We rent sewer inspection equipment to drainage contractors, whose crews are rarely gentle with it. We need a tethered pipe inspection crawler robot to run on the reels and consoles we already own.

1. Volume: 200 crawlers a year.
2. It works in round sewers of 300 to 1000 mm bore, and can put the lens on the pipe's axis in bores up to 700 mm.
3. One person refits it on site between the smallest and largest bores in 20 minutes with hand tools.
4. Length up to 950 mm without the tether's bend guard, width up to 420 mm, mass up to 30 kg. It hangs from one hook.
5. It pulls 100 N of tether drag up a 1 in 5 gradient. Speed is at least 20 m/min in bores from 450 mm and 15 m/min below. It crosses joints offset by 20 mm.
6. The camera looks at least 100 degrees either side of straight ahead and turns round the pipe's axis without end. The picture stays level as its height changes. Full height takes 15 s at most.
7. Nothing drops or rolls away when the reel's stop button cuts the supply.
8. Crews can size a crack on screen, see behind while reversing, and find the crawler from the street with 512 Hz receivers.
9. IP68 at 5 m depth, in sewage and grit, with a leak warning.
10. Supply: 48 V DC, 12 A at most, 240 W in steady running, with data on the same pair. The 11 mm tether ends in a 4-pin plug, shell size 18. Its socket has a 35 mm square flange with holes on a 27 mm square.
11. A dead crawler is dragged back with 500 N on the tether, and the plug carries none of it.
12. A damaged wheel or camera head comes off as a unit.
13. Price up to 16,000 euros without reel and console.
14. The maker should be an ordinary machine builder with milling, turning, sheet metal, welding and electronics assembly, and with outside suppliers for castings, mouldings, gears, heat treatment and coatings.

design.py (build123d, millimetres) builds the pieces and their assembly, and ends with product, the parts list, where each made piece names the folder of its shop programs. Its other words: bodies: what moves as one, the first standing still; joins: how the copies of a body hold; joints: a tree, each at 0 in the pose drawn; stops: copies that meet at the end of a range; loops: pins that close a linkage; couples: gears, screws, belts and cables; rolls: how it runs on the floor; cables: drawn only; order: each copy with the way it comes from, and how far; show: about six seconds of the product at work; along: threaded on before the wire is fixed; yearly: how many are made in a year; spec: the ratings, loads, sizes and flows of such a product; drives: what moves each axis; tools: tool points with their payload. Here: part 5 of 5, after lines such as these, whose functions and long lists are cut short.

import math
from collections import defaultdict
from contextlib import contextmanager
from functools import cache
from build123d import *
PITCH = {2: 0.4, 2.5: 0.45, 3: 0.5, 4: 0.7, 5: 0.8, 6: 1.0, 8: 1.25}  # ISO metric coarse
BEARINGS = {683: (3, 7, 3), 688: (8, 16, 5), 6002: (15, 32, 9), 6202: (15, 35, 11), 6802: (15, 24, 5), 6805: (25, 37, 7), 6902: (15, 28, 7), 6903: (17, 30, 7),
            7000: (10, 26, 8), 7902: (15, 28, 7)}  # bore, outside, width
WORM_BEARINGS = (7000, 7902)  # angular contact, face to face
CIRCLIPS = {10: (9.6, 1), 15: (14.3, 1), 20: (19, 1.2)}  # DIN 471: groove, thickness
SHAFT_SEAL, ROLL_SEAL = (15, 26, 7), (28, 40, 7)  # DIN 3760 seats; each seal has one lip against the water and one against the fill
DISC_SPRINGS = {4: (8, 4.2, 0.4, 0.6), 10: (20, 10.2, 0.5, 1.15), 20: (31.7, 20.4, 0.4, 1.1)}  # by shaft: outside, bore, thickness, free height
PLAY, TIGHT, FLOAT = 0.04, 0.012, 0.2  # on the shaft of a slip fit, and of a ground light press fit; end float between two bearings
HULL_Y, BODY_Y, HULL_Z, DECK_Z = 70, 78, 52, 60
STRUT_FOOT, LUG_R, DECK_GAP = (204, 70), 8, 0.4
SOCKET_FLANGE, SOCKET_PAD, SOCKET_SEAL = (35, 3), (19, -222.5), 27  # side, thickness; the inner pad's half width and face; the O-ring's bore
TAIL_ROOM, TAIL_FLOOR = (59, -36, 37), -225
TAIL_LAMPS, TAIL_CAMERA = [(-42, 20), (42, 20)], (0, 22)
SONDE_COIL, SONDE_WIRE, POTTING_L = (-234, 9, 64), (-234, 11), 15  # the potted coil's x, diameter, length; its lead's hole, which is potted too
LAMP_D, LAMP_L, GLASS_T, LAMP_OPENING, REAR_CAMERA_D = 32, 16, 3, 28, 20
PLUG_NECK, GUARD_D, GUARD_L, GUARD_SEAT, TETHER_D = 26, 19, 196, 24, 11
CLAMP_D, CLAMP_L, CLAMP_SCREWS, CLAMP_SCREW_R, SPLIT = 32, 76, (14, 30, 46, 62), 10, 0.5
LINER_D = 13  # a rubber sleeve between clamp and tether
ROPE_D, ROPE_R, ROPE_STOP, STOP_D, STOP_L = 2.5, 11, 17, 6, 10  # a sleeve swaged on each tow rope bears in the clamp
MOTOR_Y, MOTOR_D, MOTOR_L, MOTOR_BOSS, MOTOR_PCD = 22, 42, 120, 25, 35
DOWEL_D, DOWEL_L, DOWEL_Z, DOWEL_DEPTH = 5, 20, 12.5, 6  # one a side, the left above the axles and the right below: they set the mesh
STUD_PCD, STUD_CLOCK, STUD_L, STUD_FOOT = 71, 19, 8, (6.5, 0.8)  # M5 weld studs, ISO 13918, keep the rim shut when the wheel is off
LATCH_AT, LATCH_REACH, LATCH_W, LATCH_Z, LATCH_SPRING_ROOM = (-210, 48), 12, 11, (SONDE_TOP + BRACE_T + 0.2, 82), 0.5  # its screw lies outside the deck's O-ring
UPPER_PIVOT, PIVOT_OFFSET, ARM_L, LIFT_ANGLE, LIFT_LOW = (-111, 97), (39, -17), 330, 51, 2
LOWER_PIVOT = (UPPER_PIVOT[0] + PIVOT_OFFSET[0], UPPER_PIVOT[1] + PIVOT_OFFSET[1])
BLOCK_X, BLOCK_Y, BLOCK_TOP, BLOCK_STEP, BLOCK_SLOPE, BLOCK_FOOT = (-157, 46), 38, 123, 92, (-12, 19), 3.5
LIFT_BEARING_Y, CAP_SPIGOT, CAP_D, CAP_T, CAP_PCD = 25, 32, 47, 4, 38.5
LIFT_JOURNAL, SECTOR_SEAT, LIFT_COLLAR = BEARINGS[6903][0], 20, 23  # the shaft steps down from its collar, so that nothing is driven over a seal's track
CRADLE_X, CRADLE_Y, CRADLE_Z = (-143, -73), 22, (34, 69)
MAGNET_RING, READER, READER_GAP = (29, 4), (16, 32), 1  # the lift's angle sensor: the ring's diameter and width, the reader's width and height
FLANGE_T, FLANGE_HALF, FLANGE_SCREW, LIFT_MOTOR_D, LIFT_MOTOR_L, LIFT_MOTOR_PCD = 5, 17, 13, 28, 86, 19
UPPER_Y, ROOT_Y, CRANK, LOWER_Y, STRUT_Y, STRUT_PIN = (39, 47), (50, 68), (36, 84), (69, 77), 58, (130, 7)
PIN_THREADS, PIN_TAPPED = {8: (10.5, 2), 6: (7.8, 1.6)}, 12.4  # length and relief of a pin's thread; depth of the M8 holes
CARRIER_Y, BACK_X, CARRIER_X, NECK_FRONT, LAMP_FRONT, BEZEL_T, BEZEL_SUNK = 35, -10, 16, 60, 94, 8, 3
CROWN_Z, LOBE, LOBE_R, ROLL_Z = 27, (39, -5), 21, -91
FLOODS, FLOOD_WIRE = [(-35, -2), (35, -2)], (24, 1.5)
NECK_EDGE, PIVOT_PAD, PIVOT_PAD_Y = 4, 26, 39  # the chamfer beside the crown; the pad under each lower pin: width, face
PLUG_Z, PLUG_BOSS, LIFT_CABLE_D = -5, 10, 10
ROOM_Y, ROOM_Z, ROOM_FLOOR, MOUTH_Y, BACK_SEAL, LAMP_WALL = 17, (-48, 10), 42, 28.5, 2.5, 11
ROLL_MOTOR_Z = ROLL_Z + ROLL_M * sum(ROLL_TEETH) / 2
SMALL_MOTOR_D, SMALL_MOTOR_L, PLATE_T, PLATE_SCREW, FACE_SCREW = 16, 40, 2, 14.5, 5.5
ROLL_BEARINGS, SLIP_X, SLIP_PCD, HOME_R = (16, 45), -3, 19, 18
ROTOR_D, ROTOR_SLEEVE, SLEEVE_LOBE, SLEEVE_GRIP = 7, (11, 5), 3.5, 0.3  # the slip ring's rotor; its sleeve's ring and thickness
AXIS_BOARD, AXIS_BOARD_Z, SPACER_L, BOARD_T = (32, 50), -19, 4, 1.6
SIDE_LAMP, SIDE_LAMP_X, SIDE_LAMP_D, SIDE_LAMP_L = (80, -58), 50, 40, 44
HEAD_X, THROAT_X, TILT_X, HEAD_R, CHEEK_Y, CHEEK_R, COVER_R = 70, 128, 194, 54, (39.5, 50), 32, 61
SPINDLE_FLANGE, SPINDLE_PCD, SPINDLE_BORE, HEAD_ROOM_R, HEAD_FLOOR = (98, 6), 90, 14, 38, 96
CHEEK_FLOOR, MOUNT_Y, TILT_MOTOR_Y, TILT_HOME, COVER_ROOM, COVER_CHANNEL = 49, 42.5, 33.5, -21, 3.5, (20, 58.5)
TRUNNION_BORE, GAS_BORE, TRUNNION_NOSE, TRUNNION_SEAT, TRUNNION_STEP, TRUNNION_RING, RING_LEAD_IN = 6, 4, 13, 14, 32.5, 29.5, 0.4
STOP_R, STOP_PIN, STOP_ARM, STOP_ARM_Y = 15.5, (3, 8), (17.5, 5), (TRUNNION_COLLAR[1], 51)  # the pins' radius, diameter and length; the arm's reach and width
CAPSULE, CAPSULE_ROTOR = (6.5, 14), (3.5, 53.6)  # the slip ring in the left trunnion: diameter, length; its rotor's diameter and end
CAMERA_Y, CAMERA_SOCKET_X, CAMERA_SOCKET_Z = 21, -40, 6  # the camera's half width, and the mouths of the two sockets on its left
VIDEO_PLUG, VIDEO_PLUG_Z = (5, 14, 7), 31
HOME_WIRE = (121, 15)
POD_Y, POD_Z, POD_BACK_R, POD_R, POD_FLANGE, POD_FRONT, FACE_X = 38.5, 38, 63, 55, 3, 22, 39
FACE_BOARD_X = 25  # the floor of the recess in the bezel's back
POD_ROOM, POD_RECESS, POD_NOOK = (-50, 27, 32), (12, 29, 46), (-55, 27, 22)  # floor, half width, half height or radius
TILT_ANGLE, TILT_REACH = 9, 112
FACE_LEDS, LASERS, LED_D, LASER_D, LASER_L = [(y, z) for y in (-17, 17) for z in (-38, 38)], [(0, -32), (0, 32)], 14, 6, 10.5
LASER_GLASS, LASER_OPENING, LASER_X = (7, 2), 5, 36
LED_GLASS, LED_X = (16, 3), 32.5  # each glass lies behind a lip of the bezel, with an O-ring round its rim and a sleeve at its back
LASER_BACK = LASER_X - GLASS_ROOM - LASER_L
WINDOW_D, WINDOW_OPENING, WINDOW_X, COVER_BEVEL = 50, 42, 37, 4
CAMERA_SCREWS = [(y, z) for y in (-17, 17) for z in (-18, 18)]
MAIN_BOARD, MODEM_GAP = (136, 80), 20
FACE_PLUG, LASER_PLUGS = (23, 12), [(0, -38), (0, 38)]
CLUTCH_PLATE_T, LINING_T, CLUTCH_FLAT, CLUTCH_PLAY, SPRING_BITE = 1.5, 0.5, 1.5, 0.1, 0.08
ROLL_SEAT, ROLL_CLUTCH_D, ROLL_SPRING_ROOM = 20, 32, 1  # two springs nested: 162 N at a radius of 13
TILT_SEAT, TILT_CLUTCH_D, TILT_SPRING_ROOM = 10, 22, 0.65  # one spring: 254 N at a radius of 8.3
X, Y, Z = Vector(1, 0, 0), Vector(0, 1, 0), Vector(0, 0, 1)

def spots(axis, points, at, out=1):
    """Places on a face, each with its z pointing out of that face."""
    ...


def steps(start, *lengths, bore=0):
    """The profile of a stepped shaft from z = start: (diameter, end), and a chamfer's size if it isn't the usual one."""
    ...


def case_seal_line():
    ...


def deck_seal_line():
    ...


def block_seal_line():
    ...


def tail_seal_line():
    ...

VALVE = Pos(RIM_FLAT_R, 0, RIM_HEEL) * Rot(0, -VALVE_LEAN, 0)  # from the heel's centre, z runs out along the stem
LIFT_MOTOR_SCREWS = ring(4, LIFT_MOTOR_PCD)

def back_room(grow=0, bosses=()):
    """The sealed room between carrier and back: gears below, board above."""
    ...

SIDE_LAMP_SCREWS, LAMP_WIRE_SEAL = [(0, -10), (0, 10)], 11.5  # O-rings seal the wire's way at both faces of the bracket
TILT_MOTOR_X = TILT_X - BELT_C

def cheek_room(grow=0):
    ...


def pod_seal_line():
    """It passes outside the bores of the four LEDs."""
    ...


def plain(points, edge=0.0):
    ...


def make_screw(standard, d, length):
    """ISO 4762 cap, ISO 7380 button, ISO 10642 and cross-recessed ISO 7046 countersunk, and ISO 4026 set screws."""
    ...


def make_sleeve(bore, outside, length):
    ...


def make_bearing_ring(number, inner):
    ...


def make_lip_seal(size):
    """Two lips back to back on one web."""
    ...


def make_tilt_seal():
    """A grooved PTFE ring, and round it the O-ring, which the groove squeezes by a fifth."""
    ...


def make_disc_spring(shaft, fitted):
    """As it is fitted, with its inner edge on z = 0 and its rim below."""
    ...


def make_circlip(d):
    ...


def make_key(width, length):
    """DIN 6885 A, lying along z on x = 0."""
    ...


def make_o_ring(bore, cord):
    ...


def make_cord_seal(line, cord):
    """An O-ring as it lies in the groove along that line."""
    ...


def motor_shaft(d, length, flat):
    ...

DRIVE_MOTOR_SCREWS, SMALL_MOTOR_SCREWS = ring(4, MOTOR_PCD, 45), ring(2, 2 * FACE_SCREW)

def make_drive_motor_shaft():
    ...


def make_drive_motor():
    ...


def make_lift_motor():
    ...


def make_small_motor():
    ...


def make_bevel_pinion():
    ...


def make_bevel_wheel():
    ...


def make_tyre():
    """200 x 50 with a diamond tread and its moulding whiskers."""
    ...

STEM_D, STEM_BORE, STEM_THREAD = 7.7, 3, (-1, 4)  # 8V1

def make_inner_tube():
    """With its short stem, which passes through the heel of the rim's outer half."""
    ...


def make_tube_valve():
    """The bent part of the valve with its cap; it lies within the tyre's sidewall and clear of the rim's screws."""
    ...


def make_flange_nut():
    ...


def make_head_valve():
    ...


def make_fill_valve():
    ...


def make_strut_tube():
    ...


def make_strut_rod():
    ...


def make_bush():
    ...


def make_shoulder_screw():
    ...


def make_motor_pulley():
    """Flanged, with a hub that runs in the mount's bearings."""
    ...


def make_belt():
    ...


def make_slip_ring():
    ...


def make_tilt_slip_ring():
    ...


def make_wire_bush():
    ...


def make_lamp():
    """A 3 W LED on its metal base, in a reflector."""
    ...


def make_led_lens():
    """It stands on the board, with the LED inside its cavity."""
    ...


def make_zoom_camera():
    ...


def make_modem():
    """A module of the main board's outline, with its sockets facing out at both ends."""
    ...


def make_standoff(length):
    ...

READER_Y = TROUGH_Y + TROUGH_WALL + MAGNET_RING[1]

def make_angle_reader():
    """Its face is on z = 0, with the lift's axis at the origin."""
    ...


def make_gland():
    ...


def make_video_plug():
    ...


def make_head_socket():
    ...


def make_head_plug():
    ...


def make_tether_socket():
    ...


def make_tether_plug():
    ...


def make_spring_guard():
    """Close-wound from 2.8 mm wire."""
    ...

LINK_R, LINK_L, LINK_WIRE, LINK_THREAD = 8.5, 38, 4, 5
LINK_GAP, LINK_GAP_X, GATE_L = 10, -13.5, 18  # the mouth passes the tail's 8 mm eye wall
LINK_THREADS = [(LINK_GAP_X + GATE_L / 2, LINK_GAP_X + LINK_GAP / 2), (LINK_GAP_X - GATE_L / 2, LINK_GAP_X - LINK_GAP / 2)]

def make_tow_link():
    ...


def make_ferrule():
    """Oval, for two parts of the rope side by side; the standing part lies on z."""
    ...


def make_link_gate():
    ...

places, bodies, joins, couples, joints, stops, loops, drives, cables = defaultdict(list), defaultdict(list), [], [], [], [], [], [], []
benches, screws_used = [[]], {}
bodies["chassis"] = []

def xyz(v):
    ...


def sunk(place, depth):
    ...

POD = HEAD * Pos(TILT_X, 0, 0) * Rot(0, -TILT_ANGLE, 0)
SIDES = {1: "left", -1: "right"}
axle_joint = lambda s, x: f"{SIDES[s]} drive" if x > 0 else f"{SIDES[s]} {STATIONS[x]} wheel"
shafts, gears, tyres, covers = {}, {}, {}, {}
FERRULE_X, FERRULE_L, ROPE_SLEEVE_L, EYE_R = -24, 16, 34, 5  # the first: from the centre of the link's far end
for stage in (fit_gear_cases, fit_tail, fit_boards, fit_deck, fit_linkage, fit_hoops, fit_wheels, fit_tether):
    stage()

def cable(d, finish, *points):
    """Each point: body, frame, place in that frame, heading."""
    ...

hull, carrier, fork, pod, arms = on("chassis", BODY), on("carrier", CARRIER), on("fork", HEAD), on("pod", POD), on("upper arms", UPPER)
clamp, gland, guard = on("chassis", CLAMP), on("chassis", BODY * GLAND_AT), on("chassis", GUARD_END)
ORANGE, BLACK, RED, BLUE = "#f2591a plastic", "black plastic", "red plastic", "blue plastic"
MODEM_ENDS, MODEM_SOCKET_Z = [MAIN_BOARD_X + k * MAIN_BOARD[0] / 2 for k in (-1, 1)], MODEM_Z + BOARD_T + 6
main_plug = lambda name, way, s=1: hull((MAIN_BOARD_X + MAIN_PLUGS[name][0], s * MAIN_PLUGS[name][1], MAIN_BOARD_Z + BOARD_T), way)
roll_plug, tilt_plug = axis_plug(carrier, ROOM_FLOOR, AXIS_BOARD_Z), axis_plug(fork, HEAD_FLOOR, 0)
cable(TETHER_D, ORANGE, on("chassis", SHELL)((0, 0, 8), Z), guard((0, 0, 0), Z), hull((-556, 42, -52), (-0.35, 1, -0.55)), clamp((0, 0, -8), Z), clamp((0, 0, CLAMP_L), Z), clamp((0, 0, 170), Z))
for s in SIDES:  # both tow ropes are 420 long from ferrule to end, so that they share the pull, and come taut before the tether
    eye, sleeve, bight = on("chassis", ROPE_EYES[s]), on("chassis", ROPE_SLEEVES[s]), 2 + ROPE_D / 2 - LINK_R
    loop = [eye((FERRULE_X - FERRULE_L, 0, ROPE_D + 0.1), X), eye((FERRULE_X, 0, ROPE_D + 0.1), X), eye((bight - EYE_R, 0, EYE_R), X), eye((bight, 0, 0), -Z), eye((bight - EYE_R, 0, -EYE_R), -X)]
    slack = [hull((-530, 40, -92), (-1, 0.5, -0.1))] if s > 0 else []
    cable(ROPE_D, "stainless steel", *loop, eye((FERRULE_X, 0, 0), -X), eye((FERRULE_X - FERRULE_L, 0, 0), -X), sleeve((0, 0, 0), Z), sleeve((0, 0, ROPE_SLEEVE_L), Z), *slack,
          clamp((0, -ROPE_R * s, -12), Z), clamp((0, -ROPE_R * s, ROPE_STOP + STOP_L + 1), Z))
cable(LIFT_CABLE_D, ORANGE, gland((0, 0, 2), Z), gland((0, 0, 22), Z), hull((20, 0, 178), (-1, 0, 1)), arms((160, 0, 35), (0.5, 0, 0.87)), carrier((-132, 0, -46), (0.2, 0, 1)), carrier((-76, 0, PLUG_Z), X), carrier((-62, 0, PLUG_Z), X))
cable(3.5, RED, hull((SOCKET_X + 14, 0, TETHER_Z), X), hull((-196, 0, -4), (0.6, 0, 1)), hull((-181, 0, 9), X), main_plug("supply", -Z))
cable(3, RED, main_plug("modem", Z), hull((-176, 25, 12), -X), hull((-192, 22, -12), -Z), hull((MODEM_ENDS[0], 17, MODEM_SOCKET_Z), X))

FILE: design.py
for s in SIDES:
    cable(4, BLACK, main_plug("drive", Z, s), hull((-38, s * 18, 16), (1, 0, 0.8)), hull((20, s * MOTOR_Y, 34), X), hull((140, s * MOTOR_Y, 36), X), hull((166, s * MOTOR_Y, MOTOR_D / 2 - 1.5), -Z))
    cable(2, BLACK, hull((TAIL_FLOOR, s * 42, 20), X), hull((-213, s * 30, 17), (1, -s * 0.4, 0)), hull((-184, s * 20, 8), (1, 0, -0.3)), main_plug("lamp", -Z, s))
    cable(1.5, BLACK, carrier((LAMP_FRONT - LAMP_L, s * FLOOD_WIRE[0], FLOOD_WIRE[1]), -X), carrier((36, s * FLOOD_WIRE[0], FLOOD_WIRE[1]), -X), carrier((29, s * 16, 2), (0, -s, 0)), roll_plug("lamp", X, -s))
    cable(1.2, BLACK, carrier((SIDE_LAMP_X + SIDE_LAMP_L - LAMP_L, s * SIDE_LAMP[0], SIDE_LAMP[1]), -X), carrier((SIDE_LAMP_X + 1, s * SIDE_LAMP[0], SIDE_LAMP[1]), -X), carrier((SIDE_LAMP_X - 4, s * 75, SIDE_LAMP[1]), (0, -s, 0)),
          carrier((SIDE_LAMP_X - 4, s * 13, SIDE_LAMP[1]), (0, -s, 0)), carrier((41, s * 8.8, -53), (-1, 0, 0.6)), carrier((27, s * 7, -40), Z), carrier((26, s * 8, -10), Z), roll_plug("lamp", X, -s))
cable(3, BLUE, hull((TAIL_FLOOR, *TAIL_CAMERA), X), hull((-198, -12, -4), (0.2, -0.2, -1)), hull((MODEM_ENDS[0], -16, MODEM_SOCKET_Z), X))
cable(2, BLACK, hull((TAIL_FLOOR, TAIL_CAMERA[0], TAIL_CAMERA[1] + 3), X), hull((-200, -5, 22), (1, -0.3, -0.3)), hull((-180, -11, 11), (1, 0, -0.8)), main_plug("camera", -Z))
cable(1.5, BLACK, hull((*SONDE_WIRE, DECK_Z + 0.3), -Z), hull((*SONDE_WIRE, 39), -Z), hull((-229, SONDE_WIRE[1], TAIL_ROOM[2] - 2.5), X), hull((-222, SONDE_WIRE[1], 33), (1, 0, -0.6)), hull((-205, 11, 20), (1, 0, -0.7)),
      hull((-182, 11, 6), (1, 0, -0.6)), main_plug("sonde", -Z))
# The deck's four leads each lie in a loop, long enough to lift the deck by a hand's width.
cable(3, BLACK, main_plug("lift", Z), hull((-30, -4, 18), X), hull((28, -4, 29), X), hull((76, -4, 29), X), hull((87, -4, 40), Z), hull((76, -4, 50), -X), hull((CRADLE_X[1] + FLANGE_T + LIFT_MOTOR_L, -4, 50), -X))
cable(2, BLACK, main_plug("angle", Z), hull((-76, 4, 14), -X), hull((-150, 6, 14), -X), hull((-158, 10, 21), Z), hull((-148, 14, 28), X), hull((-122, READER_Y - 2, 28), X),
      hull((UPPER_PIVOT[0], READER_Y - 2, 40), Z), hull((UPPER_PIVOT[0], READER_Y - 2, UPPER_PIVOT[1] - MAGNET_RING[0] / 2 - READER_GAP - READER[1]), Z))
for s, finish, start in ((1, BLUE, [hull((MODEM_ENDS[1], 8, MODEM_SOCKET_Z), X), hull((-24, 8, -8), Z), hull((-50, 9, 16), (-1, 0.1, 0))]), (-1, BLACK, [main_plug("head", Z), hull((-70, -8, 16), (-1, -0.5, 0))])):
    loop = [hull((-105, s * 20, 17), -X), hull((-119, s * 29, 27), (0, s, 1)), hull((-105, s * 34, 38), X), hull((-62, s * 24, 40), (1, -s * 0.3, 0))]
    cable(4, finish, *start, *loop, hull((-44, s * 20.5, 56), Z), hull((-44, s * 20.5, 74), Z), hull((-32, s * 9, 92), (1, -s * 0.7, 0)), gland((s * 2.5, 0, -16), Z), gland((s * 2.5, 0, 2), Z))
cable(2.2, BLUE, carrier((BACK_X - PLUG_BOSS + 12, -3, PLUG_Z), X), carrier((4, -3, -18), -Z), carrier((-4, -2.4, -46), (-0.1, 0, -1)), carrier((-5.5, -2.4, -82), -Z), carrier((SLIP_X, -2.4, ROLL_Z), X))
cable(3, BLACK, carrier((BACK_X - PLUG_BOSS + 12, 0, PLUG_Z), X), roll_plug("supply", X))
cable(1.5, BLACK, roll_plug("motor", -X), carrier((30, 0, -44), -Z), carrier((40, 0, -49.5), X), carrier((48, 0, -49.5), X), carrier((54, 0, ROLL_MOTOR_Z + 6.5), -Z))
cable(2, BLACK, roll_plug("onward", -X), carrier((10, 0, -34), (-1, 0, -0.4)), carrier((-5, 0, -64), -Z), carrier((-5.5, 0, -82), -Z), carrier((SLIP_X, 0, ROLL_Z), X))
cable(1.2, BLACK, roll_plug("home", -X), carrier((10, 14, -36), (-1, 0, -0.7)), carrier((-1, 16, -54), -Z), carrier((-1, 16, -75), -Z), carrier((0.5, 15, -100), (0, -0.4, -1)), carrier((0.5, 2, ROLL_Z - HOME_R), -Y))
cable(3, BLACK, fork((SLIP_X + 35, 0, 0), X), fork((HEAD_X - 2, 0, 0), X), tilt_plug("supply", X))
cable(1.5, BLACK, tilt_plug("motor", -X), fork((82, 10, -16), (0, 1, 0.4)), fork((93, 22, -3), X), fork((105, 22, -3), X), fork((TILT_MOTOR_X, 13, -2), -Y), fork((TILT_MOTOR_X, SMALL_MOTOR_L - TILT_MOTOR_Y, 0), -Y))
video_plug = lambda s: fork((HEAD_FLOOR - VIDEO_PLUG[0] / 2, s * VIDEO_PLUG[1] / 2, VIDEO_PLUG_Z), Y)


LEAD_BEND, LEAD_PITCH = 4, 1.2  # the tilt slip ring's own thin leads: their bends' radius, and how far apart they lie
LEAD_Y = POD_ROOM[1] + 0.5 - LEAD_BEND  # between the camera and the pod's wall


def to_rotor(z):
    """From the fork's room along the left cheek to the tilt slip ring; z parts the leads."""
    end, run = CAPSULE_ROTOR[1], CAPSULE_ROTOR[1] + LEAD_BEND
    return [fork((101, 23, z + 2), X), fork((TILT_MOTOR_X, 32, z), Y), fork((TILT_MOTOR_X, 44, z), Y), fork((122, run, z), X), fork((TILT_X - LEAD_BEND, run, z), X), fork((TILT_X, end, z), -Y)]


def from_capsule(z, way):
    """Out of the left trunnion, and forward (way = 1) or back beside the camera."""
    return [pod((0, STOP_ARM_Y[1] - CAPSULE[1], z), -Y), pod((0, LEAD_Y + LEAD_BEND, z), -Y), pod((way * LEAD_BEND, LEAD_Y, z), X * way)]


cable(2.2, BLUE, fork((SLIP_X + 35, -2.2, 0), X), fork((HEAD_X - 4, -3, 0), X), fork((78, -17, 14), (0.6, -0.6, 1)), fork((90, -17, 28), (0.6, 0.6, 0.6)), video_plug(-1))
cable(1.3, BLUE, video_plug(1), fork((92, 23, 16), (0, 0.3, -1)), *to_rotor(LEAD_PITCH))
cable(1.1, BLACK, tilt_plug("lamp", -X), fork((79, -4, 14), (0, 1, -0.5)), fork((82, 16, 5), (0.5, 1, -0.3)), fork((93, 23, 2), X), *to_rotor(0))
cable(1.1, BLACK, tilt_plug("onward", -X), fork((80, 12, -4), (0, 1, 0.5)), fork((93, 23, 2 - LEAD_PITCH), X), *to_rotor(-LEAD_PITCH))
for s, d, finish in ((1, 1.3, BLUE), (-1, 1.1, BLACK)):
    cable(d, finish, *from_capsule(s * LEAD_PITCH, -1), pod((-22, LEAD_Y, s * 16), -X), pod((CAMERA_SOCKET_X, LEAD_Y, s * CAMERA_SOCKET_Z), -X))
cable(1.1, BLACK, *from_capsule(0, 1), pod((10, LEAD_Y, 6), Z), pod((16, LEAD_Y, FACE_PLUG[1]), X), pod((FACE_BOARD_X - BOARD_T, *FACE_PLUG), X))
cable(1, BLACK, tilt_plug("home", -X), fork((78, -4, 2), (0, -1, 0.6)), fork((90, -19, 17), X), fork((98, -16, 18), X), fork((114, -16, 16), X), fork((HOME_WIRE[0], -22, HOME_WIRE[1]), -Y),
      fork((HOME_WIRE[0], -42, HOME_WIRE[1]), -Y), fork((126, -46, HOME_WIRE[1]), X), fork((160, -47.5, 2), X), fork((TILT_X + TILT_HOME - 2, -49, 0), X))
for laser, plug in zip(LASERS, LASER_PLUGS):
    cable(1, RED, pod((LASER_BACK, *laser), -X), pod((19, *laser), -X), pod((19, *plug), X), pod((FACE_BOARD_X - BOARD_T, *plug), X))

# ---- Pieces
ALU, STAINLESS = ("aluminium 6061-T6", "aluminium"), ("stainless steel 303", "stainless steel")
SHEET = ("stainless steel 304", "stainless steel")
MADE = {
    **dict.fromkeys(("Hull", "Side cover left", "Side cover right", "Deck", "Tail", "Bulkhead", "Motor plate", "Wheel hub", "Wheel disc", "Wheel adapter", "Plug shell half", "Tether clamp half", "Handle bar", "Lift block",
                     "Seal cap", "Worm cradle", "Motor flange", "Upper arm left", "Upper arm right", "Lower arm", "Carrier", "Carrier back", "Lamp bezel", "Lamp bracket", "Side lamp", "Lamp ring", "Spindle", "Fork",
                     "Tilt motor mount", "Cheek cover", "Pod", "Face bezel", "Window ring", "Handle fork left", "Handle fork right", "Pinion bridge", "Tilt pulley", "Rotor holder", "Seal retainer",
                     "LED sleeve", "Laser sleeve"), ALU),
    **dict.fromkeys(("Idler pin", "Guard bracket", "Handle latch", "Sector spacer", "Strut pin", "Cone washer"), STAINLESS),
    **dict.fromkeys(("Axle", "Drive axle", "Lift shaft", "Lower foot pin", "Lower head pin", "Upper head pin", "Seal sleeve", "Drive trunnion", "Wire trunnion"), ("stainless steel 420", "stainless steel")),
    **dict.fromkeys(("Guard hoop", "Handle hoop", "Handle brace", "Tail retainer", "Gearmotor plate", "Camera plate", "Roll clutch plate", "Roll home plate", "Tilt clutch plate"), SHEET),
    **dict.fromkeys(("Axle gear", "Idler gear", "Worm"), ("alloy steel 42CrMo4", "steel")),
    **dict.fromkeys(("Roll gear", "Roll pinion"), ("brass C360", "brass")),
    **dict.fromkeys(("Main board", "Axis board", "Face board"), ("FR4", "green plastic")),
    "Worm sector": ("phosphor bronze", "bronze"), "Sonde cover": ("acetal (POM)", "black plastic"), "Rotor sleeve": ("silicone", "black rubber"),
    "Small tyre": ("rubber NR", "black rubber"), **dict.fromkeys(("Rim half", "Inner rim half"), ("steel DC01", "#e8430f paint")),
}


def thread(d, pitch, start, end, male=True, at=(0, 0)):
    return {"male": male, "d": d, "pitch": pitch, "from": [*at, start], "to": [*at, end]}


def bought(name, finish, material=None, grams=None, **words):
    return {"bought": name, "finish": finish, **({"material": material} if material else {}), **({"grams": grams} if grams else {}), **words}


def tapped(points, d, depth):
    return [thread(d, PITCH[d], 0, -depth, False, p) for p in points]


def stem_thread(male):
    return {"male": male, "d": STEM_D, "pitch": 0.794, **{end: xyz((VALVE * Pos(0, 0, z)).position) for end, z in zip(("from", "to"), STEM_THREAD)}}


def nitrile(name):
    return bought(name, "black rubber", "rubber NBR")

def lip_seal(size):
    return lambda: make_lip_seal(size), nitrile("rotary shaft seal {} x {} x {}, two opposed lips, stainless springs, greased, 1 bar, nbr".format(*size))


def screw_words(standard, d, length):
    if standard == "ISO7046":
        return bought(f"cross-recessed countersunk screw ISO 7046 M{d} x {length}", "stainless steel", "stainless steel 304", threads=[thread(d, PITCH[d], -0.62 * d, -length)])
    return bought(f"{standard} M{d:g}x{length}", "stainless steel")


def lining(shaft, outside):
    size = (shaft + 2 * CLUTCH_PLAY, outside, LINING_T)
    return lambda: make_sleeve(*size), bought("friction washer for torque limiters {:g} x {} x {}, resin bonded, dry".format(*size), "brown plastic", "bakelite")


def ball_bearing(number):
    if number in WORM_BEARINGS:
        return bought("angular contact ball bearing {}, 30 degrees, {} x {} x {}".format(number, *BEARINGS[number]), "steel", "bearing steel 100Cr6")
    return bought(f"BEARING {number}", "steel")


DRIVE_MOTOR = "planetary gear motor 42 mm, 48 V, 73 W, 126:1, 85 rpm, 6 N m, encoder"
LIFT_GEARMOTOR = "planetary gear motor 28 mm, 12 V, 15 W, 400:1, 26 rpm, 2 N m, encoder"
HEAD_MOTOR = "planetary gear motor 16 mm, 12 V, 2 W, 700:1, 13 rpm, 0.4 N m, encoder"
STRUT, SLIP_RING = "stainless gas spring with eyes 8/20, stroke 92, length 278, 60 N", "capsule slip ring 12.5 mm, 100BASE-TX Ethernet and 8 ways of 2 A"
TILT_SLIP_RING = "capsule slip ring 6.5 mm, 100BASE-TX Ethernet and 4 ways of 1 A"
KEYS = ((3, 20, "steel C45"), (6, 32, "steel C45"), (5, 12, "stainless steel 316"), (5, 20, "stainless steel 316"))
TYRE = "pneumatic tyre 200 x 50 with inner tube"
BOUGHT = {  # name: how it is modelled, what it is
    **{name: (lambda size=size: make_screw(*size), screw_words(*size)) for name, size in screws_used.items()},
    **{f"Bearing {n} {which} ring": (lambda n=n, which=which: make_bearing_ring(n, which == "inner"), ball_bearing(n)) for n in BEARINGS for which in ("inner", "outer")},
    **{f"Circlip {d}": (lambda d=d: make_circlip(d), bought(f"shaft circlip DIN 471 {d} x {CIRCLIPS[d][1]}", "blackened steel", "spring steel", flexible=True)) for d in CIRCLIPS},
    **{f"Key {w}x{l}": (lambda w=w, l=l: make_key(w, l), bought(f"parallel key DIN6885 A {w} x {w} x {l}", "steel", steel)) for w, l, steel in KEYS},
    "Washer M8": (lambda: make_sleeve(8.4, 16, 1.6), bought("ISO7089 M8", "stainless steel")),
    "Spring washer M8": (lambda: make_sleeve(8.1, 14.8, 2), bought("split lock washer DIN 127 M8, pressed flat", "stainless steel", "stainless spring steel 301")),
    "Washer M5": (lambda: make_sleeve(5.3, 10, 1), bought("ISO7089 M5", "stainless steel")),
    "Large washer M6": (lambda: make_sleeve(6.4, 18, 1.6), bought("large washer ISO 7093 M6", "stainless steel", "stainless steel 304")),
    "Spacer M3": (lambda: make_sleeve(3.2, 6, SPACER_L), bought("aluminium spacer 3.2 x 6 x 4", "aluminium", "aluminium")),
    "Spacer M2.5": (lambda: make_sleeve(2.7, 5, SPACER_L), bought("aluminium spacer 2.7 x 5 x 4", "aluminium", "aluminium")),
    "Standoff": (lambda: make_standoff(MODEM_GAP), bought("hexagon standoff M3 x 20, male and female", "brass", "brass", threads=[thread(3, 0.5, 0, -11), thread(3, 0.5, MODEM_GAP, MODEM_GAP - 7, False)])),
    "Shoulder screw": (make_shoulder_screw, bought("shoulder screw 8 x 16, M6", "stainless steel", "stainless steel 304", threads=[thread(6, 1, -16, -23)])),
    "Pivot bush": (make_bush, bought("flanged plain bush 10 x 12 x 9, flange 18, plastic", "dark grey plastic", "acetal (POM)")),
    "Bulkhead dowel": (lambda: plain([(0, 0), (DOWEL_D + TIGHT, 0), (DOWEL_D + TIGHT, DOWEL_L), (2.5, DOWEL_L), (2.5, DOWEL_L - 6), (0, DOWEL_L - 6)], 0.4), bought("pull dowel pin DIN 7979, hardened and ground, 5 m6 x 20", "steel", "bearing steel 100Cr6")),
    "Stop pin": (lambda: plain(steps(0, STOP_PIN), 0.3), bought("ISO2338 3x8", "stainless steel")),
    "Rim stud": (lambda: plain(steps(0, STUD_FOOT, (5, STUD_L))), bought("weld stud ISO 13918 PT M5 x 8", "stainless steel", "stainless steel 304", threads=[thread(5, 0.8, STUD_FOOT[1], STUD_L)])),
    "Rim nut": (make_flange_nut, bought("serrated flange nut M5", "stainless steel", "stainless steel 304", threads=[thread(5, 0.8, 0, 5, False)])),
    "Shaft seal": lip_seal(SHAFT_SEAL),
    "Roll seal": lip_seal(ROLL_SEAL),
    "Tilt seal": (make_tilt_seal, nitrile("rotary seal 15 x 19.9 x 2.2, PTFE slide ring on an NBR energiser, double acting, 100 bar")),
    "Roll lining": lining(ROLL_SEAT, ROLL_CLUTCH_D),
    "Tilt lining": lining(TILT_SEAT, TILT_CLUTCH_D),
    "Roll disc spring": (lambda: make_disc_spring(ROLL_SEAT, ROLL_SPRING_ROOM - DISC_SPRINGS[ROLL_SEAT][2]), bought("disc spring for ball bearings, 31.7 x 20.4 x 0.4, free height 1.1, 81 N at 0.6", "blackened steel", "spring steel 51CrV4", flexible=True)),
    "Tilt disc spring": (lambda: make_disc_spring(TILT_SEAT, TILT_SPRING_ROOM), bought("disc spring DIN 2093 C, 20 x 10.2 x 0.5, free height 1.15, 254 N at 0.65", "blackened steel", "spring steel 51CrV4", flexible=True)),
    "Latch spring": (lambda: make_disc_spring(4, LATCH_SPRING_ROOM), bought("stainless disc spring 8 x 4.2 x 0.4, free height 0.6", "stainless steel", "stainless spring steel 301", flexible=True)),
    "Gear case O-ring": (lambda: make_cord_seal(case_seal_line, 2), nitrile("O-ring 345 x 2, NBR")),
    "Deck O-ring": (lambda: make_cord_seal(deck_seal_line, 2), nitrile("O-ring 312 x 2, NBR")),
    "Tail O-ring": (lambda: make_cord_seal(tail_seal_line, 2), nitrile("O-ring 122 x 2, NBR")),
    "Lift block O-ring": (lambda: make_cord_seal(block_seal_line, 2), nitrile("O-ring 152 x 2, NBR")),
    "Carrier O-ring": (lambda: make_cord_seal(lambda: back_room(BACK_SEAL), 1.5), nitrile("O-ring 118 x 1.5, NBR")),
    "Cheek O-ring": (lambda: make_cord_seal(lambda: cheek_room(2.3), 1.5), nitrile("O-ring 94 x 1.5, NBR")),
    "Pod O-ring": (lambda: make_cord_seal(pod_seal_line, 1.5), nitrile("O-ring 92 x 1.5, NBR")),
    "Spindle O-ring": (lambda: make_o_ring(2 * HEAD_ROOM_R + 4, 1.5), nitrile("ORING 80x1.5")),
    "Lamp O-ring": (lambda: make_o_ring(LAMP_D + 3, 1.5), nitrile("ORING 35x1.5")),
    "Wire O-ring": (lambda: make_o_ring(LAMP_WIRE_SEAL - 1.5, 1.5), nitrile("ORING 10x1.5")),
    "Cap O-ring": (lambda: make_o_ring(CAP_SPIGOT - 2.5, 1.5), nitrile("ORING 29.5x1.5")),
    "Trunnion O-ring": (lambda: make_o_ring(TRUNNION_NOSE - 2.5, 1.5), nitrile("ORING 10.5x1.5")),
    "Socket O-ring": (lambda: make_o_ring(SOCKET_SEAL, 1.5), nitrile("ORING 27x1.5")),
    "Window O-ring": (lambda: make_o_ring(WINDOW_D, 1.5), nitrile("ORING 50x1.5")),
    "LED O-ring": (lambda: make_o_ring(LED_GLASS[0], 1.5), nitrile("ORING 16x1.5")),
    "Laser O-ring": (lambda: make_o_ring(LASER_GLASS[0], 1), nitrile("ORING 7x1")),
    "Drive motor": (make_drive_motor, bought(DRIVE_MOTOR, "steel", "steel", 720, threads=tapped(DRIVE_MOTOR_SCREWS, 4, 8))),
    "Drive motor shaft": (make_drive_motor_shaft, bought(DRIVE_MOTOR, "steel", "steel", 25)),
    "Lift motor": (make_lift_motor, bought(LIFT_GEARMOTOR, "steel", "steel", 210, threads=tapped(LIFT_MOTOR_SCREWS, 2.5, 5))),
    "Lift motor shaft": (lambda: motor_shaft(5.98, 23, 0.49), bought(LIFT_GEARMOTOR, "steel", "steel", 7)),
    "Head motor": (make_small_motor, bought(HEAD_MOTOR, "steel", "steel", 36, threads=tapped(SMALL_MOTOR_SCREWS, 2, 4))),
    "Head motor shaft": (lambda: motor_shaft(2.98, 11.5, 0.49), bought(HEAD_MOTOR, "steel", "steel", 1.2)),
    "Bevel pinion": (make_bevel_pinion, bought("bevel gear, module 1.5, 20 teeth, hardened, keyed bore 10, hub ground to 17 m5", "blackened steel", "steel C45")),
    "Bevel wheel": (make_bevel_wheel, bought("bevel gear, module 1.5, 40 teeth, hardened, keyed bore 15", "blackened steel", "steel C45")),
    "Motor pulley": (make_motor_pulley, bought("timing pulley 3GT, 12 teeth, 6 mm belt, hub 8 x 10, D bore 3", "steel", "steel C45")),
    "Tilt belt": (make_belt, bought("timing belt 3GT, 6 wide, endless, 234 long", "black rubber", "rubber", flexible=True)),
    "Tyre": (make_tyre, bought(TYRE, "black rubber", "rubber", 330)),
    "Inner tube": (make_inner_tube, bought(TYRE, "black rubber", "butyl rubber", 70, flexible=True, threads=[stem_thread(True)])),
    "Tube valve": (make_tube_valve, bought("90 degree valve extension with swivel nut and cap, thread 8V1", "brass", "brass", 14, threads=[stem_thread(False)])),
    "Strut tube": (make_strut_tube, bought(STRUT, "stainless steel", "stainless steel 316", 115)),
    "Strut rod": (make_strut_rod, bought(STRUT, "chrome", "stainless steel 316", 70)),
    "Slip ring": (make_slip_ring, bought(SLIP_RING, "black plastic", "PBT-GF30", 8)),
    "Slip ring rotor": (lambda: plain(steps(0, (ROTOR_D - PLAY, 22))), bought(SLIP_RING, "black plastic", "PBT-GF30", 3)),
    "Tilt slip ring": (make_tilt_slip_ring, bought(TILT_SLIP_RING, "black plastic", "PBT-GF30", 1.5)),
    "Tilt slip ring rotor": (lambda: plain(steps(STOP_ARM_Y[1] - CAPSULE[1] / 2, CAPSULE_ROTOR)), bought(TILT_SLIP_RING, "black plastic", "PBT-GF30", 0.5)),
    "Wire potting": (lambda: make_sleeve(1.5, 3.15, POTTING_L), bought("potting compound", "black plastic", "epoxy resin", 0.2)),
    "Wire bush": (make_wire_bush, nitrile("push-in grommet for a 6 mm hole, bore 3.2")),
    "Video plug": (make_video_plug, bought("keyed wire-to-wire plug and socket, 4 ways, 1.25 mm", "white plastic", "PA6", 0.6)),
    "Magnet ring": (lambda: make_sleeve(LIFT_COLLAR + PLAY, *MAGNET_RING), bought("encoder magnet ring 23 x 29 x 4", "nickel", "steel")),
    "Angle reader": (make_angle_reader, bought("absolute magnetic angle sensor, off axis, 5 V, 12 bit PWM", "black plastic", "PBT-GF30", 3)),
    "Home switch": (lambda: plain(steps(0, (3.95, 8))), bought("Hall switch 4 mm, 5 V", "black plastic", "PBT-GF30", 0.5)),
    "Home magnet": (lambda: plain(steps(0, (4, 2)), 0.15), bought("MAGNET 4x2", "nickel")),
    "Lamp": (make_lamp, bought("LED module 12 V 3 W with driver and reflector, 32 mm", "chrome", "aluminium", 14)),
    "Lamp glass": (lambda: plain(steps(0, (LAMP_D, GLASS_T))), bought("toughened glass disc 32 x 3", "clear", "glass")),
    "Rear window": (lambda: plain(steps(0, (REAR_CAMERA_D, GLASS_T))), bought("toughened glass disc 20 x 3", "clear", "glass")),
    "Camera window": (lambda: plain(steps(0, (WINDOW_D, GLASS_T))), bought("sapphire glass disc 50 x 3", "clear", "glass")),
    "LED lens": (make_led_lens, bought("LED collimator lens 14 mm", "clear", "acrylic")),
    "LED glass": (lambda: plain(steps(0, LED_GLASS)), bought("toughened glass disc 16 x 3", "clear", "glass")),
    "Laser glass": (lambda: plain(steps(0, LASER_GLASS)), bought("sapphire glass disc 7 x 2", "clear", "glass")),
    "Laser": (lambda: plain(steps(0, (LASER_D, LASER_L))), bought("laser dot module 6 mm, 5 V, 1 mW", "#2a6fd6 paint", "brass", 2)),
    "Zoom camera": (make_zoom_camera, bought("network zoom camera block, 4 MP, 10x, 12 V 4 W", "black plastic", "PC", 130, threads=tapped(CAMERA_SCREWS, 2, 5))),
    "Rear camera": (lambda: plain(steps(0, (REAR_CAMERA_D, LAMP_L)), 0.5), bought("network camera module 20 mm, 1 MP, 12 V 1 W", "black plastic", "PC", 12)),
    "Modem": (make_modem, bought("two-wire modem with three-port Ethernet switch, 48 V 4 W", "green plastic", "FR4", 90)),
    "Sonde coil": (lambda: plain(steps(0, SONDE_COIL[1:])), bought("512 Hz sonde coil on a ferrite rod, 12 V, cast in epoxy with its lead, IP68", "black plastic", "epoxy resin", 16)),
    "Fill valve": (make_fill_valve, bought("tank valve M8 with cap and seal", "nickel", "brass", threads=[thread(8, 1.25, 0, -8)])),
    "Head valve": (make_head_valve, bought("short tank valve M8 with cap and seal", "nickel", "brass", threads=[thread(8, 1.25, 0, BACK_X - SLIP_X)])),
    "Cable gland": (make_gland, bought(f"deep-water gland for a {LIFT_CABLE_D} mm cable, thread M20 x 1.5 with O-ring, IP68", "nickel", "brass", 45, threads=[thread(20, 1.5, 0, -8)])),
    "Head socket": (make_head_socket, bought("circular socket M20 with O-ring, 10 pins, 5 A, IP68, keyed", "nickel", "brass", 40, threads=[thread(20, 1.5, 0, -12), thread(24, 1.5, 8, 18)])),
    "Head plug": (make_head_plug, bought("circular plug, 10 pins, 5 A, IP68, keyed", "#6b645c paint", "aluminium", 55, threads=[thread(24, 1.5, 8, 18, False)])),
    "Tether socket": (make_tether_socket, bought("circular socket, shell 18, square flange, 4 pins, 13 A, IP68, keyed", "nickel", "aluminium", 45, threads=[thread(30, 1.5, 8, 20)])),
    "Tether plug": (make_tether_plug, bought("circular plug, 4 pins, 13 A, IP68, keyed", "#77725f paint", "aluminium", 70, threads=[thread(30, 1.5, 8, 20, False)])),
    "Spring guard": (make_spring_guard, bought("close-wound spring guard 19 x 2.8 x 196", "stainless steel", "stainless steel 304", 160)),
    "Tow link": (make_tow_link, bought("wide-mouth quick link 4 mm, 10 mm opening", "stainless steel", "stainless steel 316", threads=[{"male": True, "d": LINK_THREAD, "pitch": PITCH[LINK_THREAD], "from": [root, LINK_R, 0], "to": [tip, LINK_R, 0]} for root, tip in LINK_THREADS])),
    "Link gate": (make_link_gate, bought("wide-mouth quick link 4 mm, 10 mm opening", "stainless steel", "stainless steel 316", threads=[thread(LINK_THREAD, PITCH[LINK_THREAD], -GATE_L / 2, GATE_L / 2, False)])),
    "Clamp liner": (lambda: make_sleeve(TETHER_D, LINER_D, CLAMP_L), nitrile("rubber hose 11 x 13, 76 long")),
    "Rope stop": (lambda: make_sleeve(ROPE_D, STOP_D, STOP_L), bought("swaged stop sleeve for 2.5 mm wire rope", "stainless steel", "stainless steel 316")),
    "Rope ferrule": (make_ferrule, bought("swaged ferrule for 2.5 mm wire rope", "aluminium", "aluminium")),
    "Rope sleeve": (lambda: make_sleeve(ROPE_D, 7, ROPE_SLEEVE_L), bought("swaged splice sleeve for 2.5 mm wire rope", "aluminium", "aluminium")),
}
MALE_PINS = {"Lower foot pin": 8, "Lower head pin": 8, "Upper head pin": 8, "Strut pin": 6}


def female(places, d, depth):
    return [{"male": False, "d": d, "pitch": PITCH[d], "from": xyz(p.position), "to": xyz(sunk(p, depth).position)} for p in places]


def both_sides(point, y):
    return [spots("y", [point], s * y, s)[0] for s in SIDES]


PLANNED = {
    **{name: [thread(d, PITCH[d], -PIN_THREADS[d][1], -PIN_THREADS[d][0])] for name, d in MALE_PINS.items()},
    "Hull": female(both_sides(STRUT_FOOT, UPPER_Y[1]), 6, 10), "Lift block": female(both_sides(LOWER_PIVOT, BLOCK_Y), 8, PIN_TAPPED),
    "Carrier": female(both_sides(PIVOT_OFFSET, PIVOT_PAD_Y), 8, PIN_TAPPED), "Carrier back": female(both_sides((0, 0), CARRIER_Y), 8, PIN_TAPPED),
    **{f"Upper arm {side}": female(spots("y", [STRUT_PIN], s * UPPER_Y[1], s), 6, 8) for s, side in SIDES.items()},
}


def folder(name):
    return name.lower().replace(" ", "_")


@cache
def piece(name):
    return BOUGHT[name][0]() if name in BOUGHT else globals()["make_" + folder(name)]()


def copies(name):
    return [place * piece(name) for place in places[name]]


if __name__ == "__main__":
    assembly = Compound(children=[
        *copies("Hull"),  # Hull
        *copies("Bearing 6002 outer ring"),  # Bearing 6002 outer ring
        *copies("Bearing 6002 inner ring"),  # Bearing 6002 inner ring
        *copies("Axle"),  # Axle
        *copies("Key 5x12"),  # Key 5x12
        *copies("Axle gear"),  # Axle gear
        *copies("Bearing 6902 outer ring"),  # Bearing 6902 outer ring
        *copies("Bearing 6902 inner ring"),  # Bearing 6902 inner ring
        *copies("Drive axle"),  # Drive axle
        *copies("Key 5x20"),  # Key 5x20
        *copies("Bevel wheel"),  # Bevel wheel
        *copies("Circlip 15"),  # Circlip 15
        *copies("Bulkhead"),  # Bulkhead
        *copies("Bearing 6903 outer ring"),  # Bearing 6903 outer ring
        *copies("Bearing 6903 inner ring"),  # Bearing 6903 inner ring
        *copies("Bevel pinion"),  # Bevel pinion
        *copies("Motor plate"),  # Motor plate
        *copies("Drive motor"),  # Drive motor
        *copies("Drive motor shaft"),  # Drive motor shaft
        *copies("Countersunk screw M4x10"),  # Countersunk screw M4x10
        *copies("Key 3x20"),  # Key 3x20
        *copies("Cap screw M4x12"),  # Cap screw M4x12
        *copies("Bulkhead dowel"),  # Bulkhead dowel
        *copies("Cap screw M4x16"),  # Cap screw M4x16
        *copies("Idler pin"),  # Idler pin
        *copies("Idler gear"),  # Idler gear
        *copies("Gear case O-ring"),  # Gear case O-ring
        *copies("Side cover left"),  # Side cover left
        *copies("Bearing 6202 outer ring"),  # Bearing 6202 outer ring
        *copies("Bearing 6202 inner ring"),  # Bearing 6202 inner ring
        *copies("Countersunk screw M4x16"),  # Countersunk screw M4x16
        *copies("Shaft seal"),  # Shaft seal
        *copies("Side cover right"),  # Side cover right
        *copies("Tail"),  # Tail
        *copies("Lamp glass"),  # Lamp glass
        *copies("Lamp"),  # Lamp
        *copies("Rear window"),  # Rear window
        *copies("Rear camera"),  # Rear camera
        *copies("Tail retainer"),  # Tail retainer
        *copies("Cap screw M3x8"),  # Cap screw M3x8
        *copies("Socket O-ring"),  # Socket O-ring
        *copies("Tether socket"),  # Tether socket
        *copies("Tail O-ring"),  # Tail O-ring
        *copies("Sonde coil"),  # Sonde coil
        *copies("Wire potting"),  # Wire potting
        *copies("Sonde cover"),  # Sonde cover
        *copies("Cap screw M3x12"),  # Cap screw M3x12
        *copies("Cap screw M4x20"),  # Cap screw M4x20
        *copies("Spacer M3"),  # Spacer M3
        *copies("Modem"),  # Modem
        *copies("Standoff"),  # Standoff
        *copies("Main board"),  # Main board
        *copies("Cap screw M3x6"),  # Cap screw M3x6
        *copies("Deck"),  # Deck
        *copies("Lift block O-ring"),  # Lift block O-ring
        *copies("Lift block"),  # Lift block
        *copies("Worm sector"),  # Worm sector
        *copies("Lift shaft"),  # Lift shaft
        *copies("Magnet ring"),  # Magnet ring
        *copies("Key 6x32"),  # Key 6x32
        *copies("Sector spacer"),  # Sector spacer
        *copies("Seal cap"),  # Seal cap
        *copies("Cap O-ring"),  # Cap O-ring
        *copies("Countersunk screw M3x10"),  # Countersunk screw M3x10
        *copies("Worm cradle"),  # Worm cradle
        *copies("Bearing 7000 outer ring"),  # Bearing 7000 outer ring
        *copies("Bearing 7000 inner ring"),  # Bearing 7000 inner ring
        *copies("Worm"),  # Worm
        *copies("Bearing 7902 outer ring"),  # Bearing 7902 outer ring
        *copies("Bearing 7902 inner ring"),  # Bearing 7902 inner ring
        *copies("Motor flange"),  # Motor flange
        *copies("Lift motor"),  # Lift motor
        *copies("Lift motor shaft"),  # Lift motor shaft
        *copies("Countersunk screw M2.5x8"),  # Countersunk screw M2.5x8
        *copies("Cap screw M3x10"),  # Cap screw M3x10
        *copies("Set screw M4x6"),  # Set screw M4x6
        *copies("Angle reader"),  # Angle reader
        *copies("Cap screw M2x8"),  # Cap screw M2x8
        *copies("Cap screw M3x40"),  # Cap screw M3x40
        *copies("Cable gland"),  # Cable gland
        *copies("Cap screw M3x30"),  # Cap screw M3x30
        *copies("Deck O-ring"),  # Deck O-ring
        *copies("Fill valve"),  # Fill valve
        *copies("Carrier"),  # Carrier
        *copies("Bearing 6805 outer ring"),  # Bearing 6805 outer ring
        *copies("Bearing 6805 inner ring"),  # Bearing 6805 inner ring
        *copies("Roll seal"),  # Roll seal
        *copies("Lamp O-ring"),  # Lamp O-ring
        *copies("Lamp bezel"),  # Lamp bezel
        *copies("Spindle"),  # Spindle
        *copies("Seal sleeve"),  # Seal sleeve
        *copies("Spacer M2.5"),  # Spacer M2.5
        *copies("Axis board"),  # Axis board
        *copies("Cap screw M2.5x10"),  # Cap screw M2.5x10
        *copies("Gearmotor plate"),  # Gearmotor plate
        *copies("Head motor"),  # Head motor
        *copies("Head motor shaft"),  # Head motor shaft
        *copies("Countersunk screw M2x5"),  # Countersunk screw M2x5
        *copies("Roll pinion"),  # Roll pinion
        *copies("Pinion bridge"),  # Pinion bridge
        *copies("Bearing 683 outer ring"),  # Bearing 683 outer ring
        *copies("Bearing 683 inner ring"),  # Bearing 683 inner ring
        *copies("Cap screw M2x16"),  # Cap screw M2x16
        *copies("Roll clutch plate"),  # Roll clutch plate
        *copies("Roll lining"),  # Roll lining
        *copies("Roll gear"),  # Roll gear
        *copies("Roll home plate"),  # Roll home plate
        *copies("Home magnet"),  # Home magnet
        *copies("Roll disc spring"),  # Roll disc spring
        *copies("Circlip 20"),  # Circlip 20
        *copies("Carrier O-ring"),  # Carrier O-ring
        *copies("Carrier back"),  # Carrier back
        *copies("Slip ring"),  # Slip ring
        *copies("Slip ring rotor"),  # Slip ring rotor
        *copies("Rotor sleeve"),  # Rotor sleeve
        *copies("Cap screw M2x5"),  # Cap screw M2x5
        *copies("Home switch"),  # Home switch
        *copies("Head socket"),  # Head socket
        *copies("Head valve"),  # Head valve
        *copies("Cap screw M3x20"),  # Cap screw M3x20
        *copies("Cap screw M3x14"),  # Cap screw M3x14
        *copies("Fork"),  # Fork
        *copies("Pod"),  # Pod
        *copies("Stop pin"),  # Stop pin
        *copies("Tilt seal"),  # Tilt seal
        *copies("Seal retainer"),  # Seal retainer
        *copies("Bearing 6802 outer ring"),  # Bearing 6802 outer ring
        *copies("Bearing 6802 inner ring"),  # Bearing 6802 inner ring
        *copies("Wire trunnion"),  # Wire trunnion
        *copies("Trunnion O-ring"),  # Trunnion O-ring
        *copies("Set screw M3x6"),  # Set screw M3x6
        *copies("Drive trunnion"),  # Drive trunnion
        *copies("Tilt slip ring"),  # Tilt slip ring
        *copies("Tilt slip ring rotor"),  # Tilt slip ring rotor
        *copies("Rotor holder"),  # Rotor holder
        *copies("Wire bush"),  # Wire bush
        *copies("Zoom camera"),  # Zoom camera
        *copies("Camera plate"),  # Camera plate
        *copies("Cap screw M2x6"),  # Cap screw M2x6
        *copies("Cap screw M2.5x6"),  # Cap screw M2.5x6
        *copies("Pod O-ring"),  # Pod O-ring
        *copies("Face bezel"),  # Face bezel
        *copies("Camera window"),  # Camera window
        *copies("Window O-ring"),  # Window O-ring
        *copies("Window ring"),  # Window ring
        *copies("LED glass"),  # LED glass
        *copies("LED O-ring"),  # LED O-ring
        *copies("LED sleeve"),  # LED sleeve
        *copies("LED lens"),  # LED lens
        *copies("Laser glass"),  # Laser glass
        *copies("Laser O-ring"),  # Laser O-ring
        *copies("Laser sleeve"),  # Laser sleeve
        *copies("Laser"),  # Laser
        *copies("Face board"),  # Face board
        *copies("Cap screw M2.5x8"),  # Cap screw M2.5x8
        *copies("Tilt motor mount"),  # Tilt motor mount
        *copies("Bearing 688 outer ring"),  # Bearing 688 outer ring
        *copies("Bearing 688 inner ring"),  # Bearing 688 inner ring

        *copies("Motor pulley"),  # Motor pulley
        *copies("Tilt lining"),  # Tilt lining
        *copies("Tilt pulley"),  # Tilt pulley
        *copies("Tilt clutch plate"),  # Tilt clutch plate
        *copies("Tilt disc spring"),  # Tilt disc spring
        *copies("Circlip 10"),  # Circlip 10
        *copies("Tilt belt"),  # Tilt belt
        *copies("Cheek O-ring"),  # Cheek O-ring
        *copies("Cheek cover"),  # Cheek cover
        *copies("Video plug"),  # Video plug
        *copies("Spindle O-ring"),  # Spindle O-ring
        *copies("Countersunk screw M3x12"),  # Countersunk screw M3x12
        *copies("Lamp bracket"),  # Lamp bracket
        *copies("Wire O-ring"),  # Wire O-ring
        *copies("Side lamp"),  # Side lamp
        *copies("Lamp ring"),  # Lamp ring
        *copies("Upper head pin"),  # Upper head pin
        *copies("Lower head pin"),  # Lower head pin
        *copies("Lower foot pin"),  # Lower foot pin
        *copies("Strut pin"),  # Strut pin
        *copies("Upper arm left"),  # Upper arm left
        *copies("Pivot bush"),  # Pivot bush
        *copies("Cone washer"),  # Cone washer
        *copies("Countersunk screw M5x12"),  # Countersunk screw M5x12
        *copies("Cap screw M5x25"),  # Cap screw M5x25
        *copies("Strut tube"),  # Strut tube
        *copies("Strut rod"),  # Strut rod
        *copies("Washer M5"),  # Washer M5
        *copies("Button screw M5x8"),  # Button screw M5x8
        *copies("Lower arm"),  # Lower arm
        *copies("Upper arm right"),  # Upper arm right
        *copies("Head plug"),  # Head plug
        *copies("Handle fork left"),  # Handle fork left
        *copies("Cap screw M5x16"),  # Cap screw M5x16
        *copies("Guard bracket"),  # Guard bracket
        *copies("Button screw M6x16"),  # Button screw M6x16
        *copies("Handle fork right"),  # Handle fork right
        *copies("Guard hoop"),  # Guard hoop
        *copies("Handle hoop"),  # Handle hoop
        *copies("Handle brace"),  # Handle brace
        *copies("Handle bar"),  # Handle bar
        *copies("Countersunk screw M4x18"),  # Countersunk screw M4x18
        *copies("Shoulder screw"),  # Shoulder screw
        *copies("Countersunk screw M4x8"),  # Countersunk screw M4x8
        *copies("Handle latch"),  # Handle latch
        *copies("Latch spring"),  # Latch spring
        *copies("Cap screw M4x30"),  # Cap screw M4x30
        *copies("Wheel hub"),  # Wheel hub
        *copies("Small tyre"),  # Small tyre
        *copies("Wheel disc"),  # Wheel disc
        *copies("Large washer M6"),  # Large washer M6
        *copies("Cap screw M6x16"),  # Cap screw M6x16
        *copies("Wheel adapter"),  # Wheel adapter
        *copies("Rim half"),  # Rim half
        *copies("Rim stud"),  # Rim stud
        *copies("Tyre"),  # Tyre
        *copies("Inner tube"),  # Inner tube
        *copies("Inner rim half"),  # Inner rim half
        *copies("Rim nut"),  # Rim nut
        *copies("Tube valve"),  # Tube valve
        *copies("Washer M8"),  # Washer M8
        *copies("Spring washer M8"),  # Spring washer M8
        *copies("Cap screw M8x16"),  # Cap screw M8x16
        *copies("Cap screw M4x10"),  # Cap screw M4x10
        *copies("Tether plug"),  # Tether plug
        *copies("Spring guard"),  # Spring guard
        *copies("Plug shell half"),  # Plug shell half
        *copies("Set screw M4x12"),  # Set screw M4x12
        *copies("Clamp liner"),  # Clamp liner
        *copies("Tether clamp half"),  # Tether clamp half
        *copies("Rope stop"),  # Rope stop
        *copies("Tow link"),  # Tow link
        *copies("Link gate"),  # Link gate
        *copies("Rope ferrule"),  # Rope ferrule
        *copies("Rope sleeve"),  # Rope sleeve
    ])

product = {
    "name": "Sewer inspection crawler",
    "yearly": 200,
    "pieces": {
        **{name: {"folder": folder(name), "material": material, "finish": finish, **({"threads": PLANNED[name]} if name in PLANNED else {})} for name, (material, finish) in MADE.items()},
        **{name: words for name, (_, words) in BOUGHT.items()},
    },
    "bodies": dict(bodies),
    "joins": joins,
    "joints": joints,
    "stops": stops,
    "loops": loops,
    "couples": couples,
    "drives": drives,
    "rolls": {"along": [1, 0, 0], "wheels": [[axle_joint(*where), tyre] for where, tyre in tyres.items()], "driven_by": "left drive"},
    "tools": [{"on": "Face bezel-1", "at": xyz((POD * Pos(FACE_X, 0, 0)).position), "payload_kg": 0}],  # the camera is all that it carries
    "cables": cables,
    "order": benches[0],
    "show": [
        {"move": {"lift": LIFT_LOW - LIFT_ANGLE}, "seconds": 1.2},
        {"light": True, "seconds": 0.2},
        {"move": {"left drive": 200, "right drive": 200}, "seconds": 1.5},
        {"move": {"lift": 0}, "seconds": 1.2},
        {"move": {"tilt": 90 - TILT_ANGLE}, "seconds": 0.8},
        {"move": {"head roll": 360}, "seconds": 1.8},
        {"move": {"tilt": 0}, "seconds": 0.7},
    ],
    "spec": {"grams": 24000, "volts": 48, "watts": 240, "ip": 68},
}
